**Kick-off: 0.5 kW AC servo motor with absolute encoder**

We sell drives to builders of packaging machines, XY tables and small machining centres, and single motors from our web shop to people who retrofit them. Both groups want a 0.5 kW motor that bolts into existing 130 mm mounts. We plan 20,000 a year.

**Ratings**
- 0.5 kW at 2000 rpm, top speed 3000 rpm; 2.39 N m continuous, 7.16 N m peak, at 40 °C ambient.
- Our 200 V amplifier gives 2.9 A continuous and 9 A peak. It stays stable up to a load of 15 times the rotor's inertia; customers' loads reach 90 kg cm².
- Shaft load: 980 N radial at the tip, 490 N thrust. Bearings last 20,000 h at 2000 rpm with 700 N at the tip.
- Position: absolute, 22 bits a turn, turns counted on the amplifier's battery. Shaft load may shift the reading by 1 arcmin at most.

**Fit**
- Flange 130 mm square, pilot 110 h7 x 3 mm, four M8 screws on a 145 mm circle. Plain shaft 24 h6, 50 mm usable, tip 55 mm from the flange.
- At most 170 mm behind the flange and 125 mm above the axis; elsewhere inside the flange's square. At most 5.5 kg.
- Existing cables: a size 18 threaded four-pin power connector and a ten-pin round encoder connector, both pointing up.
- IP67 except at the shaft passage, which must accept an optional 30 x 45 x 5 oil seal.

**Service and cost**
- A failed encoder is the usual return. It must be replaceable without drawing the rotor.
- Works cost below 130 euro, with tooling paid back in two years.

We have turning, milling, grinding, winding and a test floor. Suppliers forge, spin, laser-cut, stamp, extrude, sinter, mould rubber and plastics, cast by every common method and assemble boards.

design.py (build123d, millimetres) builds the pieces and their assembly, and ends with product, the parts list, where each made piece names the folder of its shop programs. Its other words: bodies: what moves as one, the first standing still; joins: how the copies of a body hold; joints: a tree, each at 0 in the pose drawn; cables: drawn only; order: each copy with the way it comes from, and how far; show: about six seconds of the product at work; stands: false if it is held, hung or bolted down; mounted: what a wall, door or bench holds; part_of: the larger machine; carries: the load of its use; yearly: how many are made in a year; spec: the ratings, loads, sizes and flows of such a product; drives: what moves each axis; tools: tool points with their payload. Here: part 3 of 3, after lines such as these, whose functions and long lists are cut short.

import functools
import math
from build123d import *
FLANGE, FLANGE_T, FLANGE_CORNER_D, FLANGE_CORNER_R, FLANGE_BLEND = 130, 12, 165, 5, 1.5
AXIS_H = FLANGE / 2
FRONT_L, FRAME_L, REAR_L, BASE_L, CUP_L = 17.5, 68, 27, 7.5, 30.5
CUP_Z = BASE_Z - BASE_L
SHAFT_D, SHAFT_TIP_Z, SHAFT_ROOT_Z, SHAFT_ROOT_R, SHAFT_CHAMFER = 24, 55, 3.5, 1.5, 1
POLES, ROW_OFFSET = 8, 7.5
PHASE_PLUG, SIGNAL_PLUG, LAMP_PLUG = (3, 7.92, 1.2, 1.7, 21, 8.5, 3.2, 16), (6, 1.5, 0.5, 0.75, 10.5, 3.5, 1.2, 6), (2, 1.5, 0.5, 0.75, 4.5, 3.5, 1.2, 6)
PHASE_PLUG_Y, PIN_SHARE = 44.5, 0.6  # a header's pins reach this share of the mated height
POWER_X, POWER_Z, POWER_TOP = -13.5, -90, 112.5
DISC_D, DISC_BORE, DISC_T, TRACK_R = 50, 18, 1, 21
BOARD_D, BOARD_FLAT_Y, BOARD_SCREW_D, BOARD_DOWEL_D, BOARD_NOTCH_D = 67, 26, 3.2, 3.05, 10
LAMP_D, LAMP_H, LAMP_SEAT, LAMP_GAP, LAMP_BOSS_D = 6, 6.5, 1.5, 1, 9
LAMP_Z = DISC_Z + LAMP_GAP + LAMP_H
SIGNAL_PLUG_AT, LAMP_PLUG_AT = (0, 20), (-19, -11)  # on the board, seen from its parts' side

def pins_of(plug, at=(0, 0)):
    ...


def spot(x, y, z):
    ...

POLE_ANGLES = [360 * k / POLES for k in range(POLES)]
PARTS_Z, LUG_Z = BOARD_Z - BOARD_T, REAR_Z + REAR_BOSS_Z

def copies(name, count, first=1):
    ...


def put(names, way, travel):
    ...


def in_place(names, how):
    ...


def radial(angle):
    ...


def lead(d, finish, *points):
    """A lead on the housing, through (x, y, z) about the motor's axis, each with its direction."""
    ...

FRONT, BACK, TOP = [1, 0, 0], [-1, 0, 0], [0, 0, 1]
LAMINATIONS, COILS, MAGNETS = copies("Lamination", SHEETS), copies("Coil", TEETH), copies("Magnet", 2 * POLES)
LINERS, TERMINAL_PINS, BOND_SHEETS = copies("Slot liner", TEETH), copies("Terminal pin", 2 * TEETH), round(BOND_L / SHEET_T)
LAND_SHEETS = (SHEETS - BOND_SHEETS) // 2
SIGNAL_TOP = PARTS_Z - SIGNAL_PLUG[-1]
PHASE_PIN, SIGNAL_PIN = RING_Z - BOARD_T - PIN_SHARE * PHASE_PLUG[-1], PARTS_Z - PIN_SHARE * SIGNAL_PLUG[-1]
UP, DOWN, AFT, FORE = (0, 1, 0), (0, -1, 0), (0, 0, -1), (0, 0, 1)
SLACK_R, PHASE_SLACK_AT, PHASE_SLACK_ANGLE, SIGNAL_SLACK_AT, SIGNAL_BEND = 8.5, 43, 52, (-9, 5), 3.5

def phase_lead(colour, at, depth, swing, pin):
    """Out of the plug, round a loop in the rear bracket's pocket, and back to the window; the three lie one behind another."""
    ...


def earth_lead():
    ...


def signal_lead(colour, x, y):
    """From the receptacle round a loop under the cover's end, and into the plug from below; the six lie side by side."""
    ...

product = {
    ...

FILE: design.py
    "joins": [
        # the sheets are bonded by their varnish; the stack is shrunk into the warm frame on two lands, and bonded between them
        *[[a, b, "glue"] for a, b in zip(LAMINATIONS, LAMINATIONS[1:])],
        *[[sheet, "Frame-1", "press"] for sheet in LAMINATIONS[:LAND_SHEETS] + LAMINATIONS[-LAND_SHEETS:]],
        *[[sheet, "Frame-1", "glue"] for sheet in LAMINATIONS[LAND_SHEETS + 1:-LAND_SHEETS - 1]],
        *[[pin, "Terminal insulator-1", "press"] for pin in TERMINAL_PINS],
        *[[pin, other, "solder"] for k, pin in enumerate(TERMINAL_PINS) for other in (COILS[k // 2], "Connection board-1")],
        ["Phase header-1", "Connection board-1", "solder"],
        *[[f"{name} plug-1", f"{name} header-1", "press"] for name in ("Phase", "Signal", "Lamp")],
        *[[part, "Shaft-1", "press"] for part in ("Key-1", *copies("Rotor core", 2), "Front bearing inner-1", "Rear bearing inner-1")],
        *[[ring, "Encoder hub-1", "press"] for ring in copies("Encoder bearing inner", 2)],
        ["Circlip-1", "Shaft-1", "snap"], ["Encoder circlip-1", "Encoder hub-1", "snap"],
        *[[magnet, f"Rotor core-{1 + k // POLES}", "glue"] for k, magnet in enumerate(MAGNETS)],
        *[["Magnet band-1", magnet, "glue"] for magnet in MAGNETS],
        ["Dowel-1", "Frame-1", "press"], ["Dowel-2", "Frame-1", "press"], ["Dowel-3", "Rear bracket-1", "press"],
        *[[dowel, "Encoder base-1", "press"] for dowel in copies("Dowel", 2, 4)],
        # the encoder's outer rings are glued in as their wave washer has set them, so that they have no play when the base is warm
        *[[part, "Encoder base-1", "glue"] for part in (*copies("Encoder bearing outer", 2), "Lamp-1")],
        ["Code disc-1", "Encoder hub-1", "glue"], ["Count magnet-1", "Encoder hub-1", "glue"], ["Box gasket-1", "Terminal box-1", "glue"],
        *[[part, "Encoder board-1", "solder"] for part in ("Photo array-1", "Signal header-1", "Lamp header-1")],
    ],
    "joints": [{"name": "shaft", "type": "hinge", "on": "housing", "moves": "rotor", "at": spot(0, 0, 0), "axis": FRONT}],
    "drives": [{"joint": "shaft", "by": ["Coil-1", "Magnet-1"], "rated": 2.39, "peak": 7.16, "speed": 18000, "brake": False}],
    "tools": [{"on": "Shaft-1", "at": spot(0, 0, SHAFT_TIP_Z), "payload_kg": 100}],  # the rated radial load, 980 N
    # Rails. The amplifier stands in its cabinet, behind the breaker: it limits the current, brakes dynamically, and its safe torque off is opened by the machine's stop button.
    # - U, V, W: 200 V class, 2.9 A rated and 9 A peak, from pins A to C of the power receptacle (23 A) by three leads of 1.25 mm2 to the phase plug (10 A);
    #   the connection board joins four coils in series to each phase, and the phases in star.
    # - Earth: pin D, by a lead of 1.25 mm2 to a lug with its own screw and spring washer on bare metal in the rear bracket; bare joint faces and screws bond the rest.
    # - 5 V, 0.1 A from the amplifier, and its 3.6 V battery, 50 uA: from the signal receptacle by six cores of 0.08 mm2 (5 V, ground, MR, MRR, battery, shield)
    #   to the signal plug. On the encoder board, the lamp (18 mA, by its own two leads) and a 3.3 V regulator for the line driver.
    #   Processor and turn sensors have a 3 V regulator, fed from the 5 V or, when that is off, from the battery. The processor measures both:
    #   it goes to sleep when the 5 V falls, and warns of a battery under 3.2 V or a broken battery lead. There is no brake, fan or thermistor.
    #   A TVS array beside the signal header guards MR and MRR.
    # The loops let the phase plug be mated before the rear bracket closes, and the encoder cover be drawn off to reach its plug.
    "cables": [
        # for each phase: how far behind the plug it runs, the angle at which it swings off, and its pin
        *[phase_lead(colour, at, *way) for colour, at, way in zip(("red plastic", "white plastic", "black plastic"), pins_of(PHASE_PLUG, (0, PHASE_PLUG_Y)),
                                                                   ((12.4, 24, "A"), (10.1, 38, "B"), (7.8, 58, "C")))],
        earth_lead(),
        *[signal_lead(colour, *at) for colour, at in zip(("grey plastic", "orange plastic", "blue plastic", "white plastic", "black plastic", "red plastic"), pins_of(SIGNAL_PLUG, SIGNAL_PLUG_AT))],
        *[lead(0.8, colour, ((TRACK_R + LAMP_D / 2, side, LAMP_Z - 2.5), (1, 0, 0)), ((BOARD_D / 2 - 2.5, side, LAMP_Z - 8), AFT), ((BOARD_D / 2 - 2.5, side, PARTS_Z - 3), AFT),
               ((-x + 4, y + 4 + side, SIGNAL_TOP - SIGNAL_BEND), (-1, -1, 0)), ((-x, y, SIGNAL_TOP), FORE), ((-x, y, SIGNAL_PIN), FORE))
          for colour, side, (x, y) in zip(("red plastic", "black plastic"), (-0.7, 0.7), pins_of(LAMP_PLUG, LAMP_PLUG_AT))],
    ],
    # The wound stator is varnished and baked, and the banded rotor magnetised and balanced; the steps leave these out
    "order": [
        {"group": "ring", "steps": [{"put": ["Connection board-1"]}, put("Phase header-1", BACK, 10)]},
        {"group": "terminals", "steps": [{"put": ["Terminal insulator-1"]}, put(TERMINAL_PINS, BACK, 15)]},
        # the winder wraps each coil's ends round their pins, where they are soldered before the board goes on
        {"group": "stator", "steps": [
            {"put": LAMINATIONS[:1]}, *[put(sheet, BACK, 5) for sheet in LAMINATIONS[1:]], put(LINERS, BACK, 30),
            put("Insulator-1", FRONT, 10), put("@terminals", BACK, 10), in_place(COILS, "wound"), put("@ring", BACK, 10), put(copies("Ring screw", 4), BACK, 15)]},
        {"group": "front shield", "steps": [
            {"put": ["Front bracket-1"]}, put(["Front bearing outer-1", "Front bearing inner-1"], FRONT, 35), in_place("Front O-ring-1", "opened")]},
        {"group": "rotor", "steps": [
            {"put": ["Shaft-1"]}, put("Key-1", TOP, 15), put("Rotor core-1", BACK, 90), put("Rotor core-2", BACK, 80),
            *[put(magnet, radial(POLE_ANGLES[k % POLES] + ROW_OFFSET * (0.5 - k // POLES)), 10) for k, magnet in enumerate(MAGNETS)],
            in_place("Magnet band-1", "wound"), put(["Rear bearing inner-1", "Rear bearing outer-1"], BACK, 40), put("Coupling disc-1", BACK, 10),
            put("@front shield", FRONT, 90), put("Circlip-1", FRONT, 70), put("Cover O-ring-1", FRONT, 70), put("Bearing cover-1", FRONT, 70),
            # the cover's rim stays clear of the bracket, so its screws are tightened crosswise to 1.5 N m and no more
            put(copies("Cover screw", 4), FRONT, 25)]},
        {"group": "box", "steps": [{"put": ["Terminal box-1"]}, put("Box gasket-1", [0, 0, -1], 10)]},
        # The power receptacle comes wired, with phase plug and earth lug; both drop through box and window into the open bracket.
        {"group": "rear shield", "steps": [
            {"put": ["Rear bracket-1"]}, put("Dowel-3", BACK, 10), in_place("Rear O-ring-1", "opened"), put("Wave washer-1", FRONT, 35), in_place("Bearing O-ring-1", "opened"),
            put("@box", TOP, 15), put(copies("Washer", 4), TOP, 25), put(copies("Box screw", 4), TOP, 30),
            put("Power gasket-1", TOP, 5), put("Power receptacle-1", TOP, 15), put(copies("Power washer", 4), TOP, 20), put(copies("Power screw", 4), TOP, 30),
            put("Earth lug-1", FRONT, 20), put("Earth washer-1", FRONT, 20), put("Earth screw-1", FRONT, 25)]},
        {"group": "spindle", "steps": [
            {"put": ["Encoder hub-1"]}, put(["Encoder bearing inner-2", "Encoder bearing outer-2"], FRONT, 20), put("Encoder wave washer-1", FRONT, 20),
            put(["Encoder bearing inner-1", "Encoder bearing outer-1"], FRONT, 15), put("Encoder circlip-1", FRONT, 10)]},
        {"group": "reader", "steps": [{"put": ["Encoder board-1"]}, put("Photo array-1", FRONT, 5), put(["Signal header-1", "Lamp header-1"], BACK, 10)]},
        # The disc is centred by its tracks to 0.003 (30 arcsec) under a camera while the hub turns in its bearings, and only then is its glue cured.
        # The finished encoder is run against a master; its processor stores what error is left, and the ring magnet's angle to the disc's zero.
        {"group": "encoder", "steps": [
            {"put": ["Encoder base-1"]}, put(copies("Dowel", 2, 4), BACK, 10), put("Lamp-1", BACK, 15), put("@spindle", BACK, 25), put("Code disc-1", BACK, 10), put("Count magnet-1", BACK, 10),
            put("@reader", BACK, 15), put(copies("Board screw", 3), BACK, 20), put("Lamp plug-1", BACK, 15), put("Encoder O-ring-1", FRONT, 5), in_place("Encoder O-ring-2", "opened")]},
        {"group": "cup", "steps": [
            {"put": ["Encoder cover-1"]}, put("Signal gasket-1", TOP, 5), put("Signal receptacle-1", TOP, 15), put(copies("Signal screw", 4), TOP, 20)]},
        # A mandrel keyed in the slots' mouths sets the stator, header up, into the frame, which stands on its dowel hole at 150 C.
        {"put": ["Frame-1"]}, put("@stator", BACK, 65), put("Dowel-1", FRONT, 10), put("Dowel-2", BACK, 10), put("Phase plug-1", BACK, 20),
        put("@rear shield", BACK, 25), put(copies("Spring washer", 4, 5), BACK, 10), put(copies("Rear screw", 4), BACK, 45),
        put("@rotor", FRONT, 120), put(copies("Spring washer", 4), FRONT, 15), put(copies("Front screw", 4), FRONT, 30),
        put("@encoder", BACK, 20), put(copies("Base screw", 3), BACK, 35), put("Signal plug-1", BACK, 15),
        put("@cup", BACK, 35), put(copies("Washer", 4, 5), BACK, 30), put(copies("Encoder screw", 4), BACK, 40),
        # Phasing: direct current from U to V and W locks the rotor on a pole, and the encoder stores that angle as the amplifier's commutation zero.
    ],
    "show": [{"move": {"shaft": 90}, "seconds": 0.7}, {"move": {"shaft": 180}, "seconds": 0.7}, {"move": {"shaft": -180}, "seconds": 1.2},
             {"move": {"shaft": 1800}, "seconds": 3.4, "steady": True}],
    "part_of": "servo axis of a machine, with its amplifier",
    "stands": False,
    "mounted": ["Front bracket-1"],
    "carries": [{"on": ["Shaft-1"], "newtons": 980}],
    "spec": {"grams": 4800, "size": [SHAFT_TIP_Z - CUP_Z + CUP_L, FLANGE, AXIS_H + POWER_TOP], "volts": 200, "watts": 500, "ip": 67,
             "mates": [["Front bracket-1", "PCD 145"]],
             "loads": [{"on": "Shaft-1", "newtons": 980, "way": [0, 0, -1], "at": spot(0, 0, SHAFT_TIP_Z)}, {"on": "Shaft-1", "newtons": 490, "way": BACK}, {"joint": "shaft", "newton_metres": 7.16}]},
}
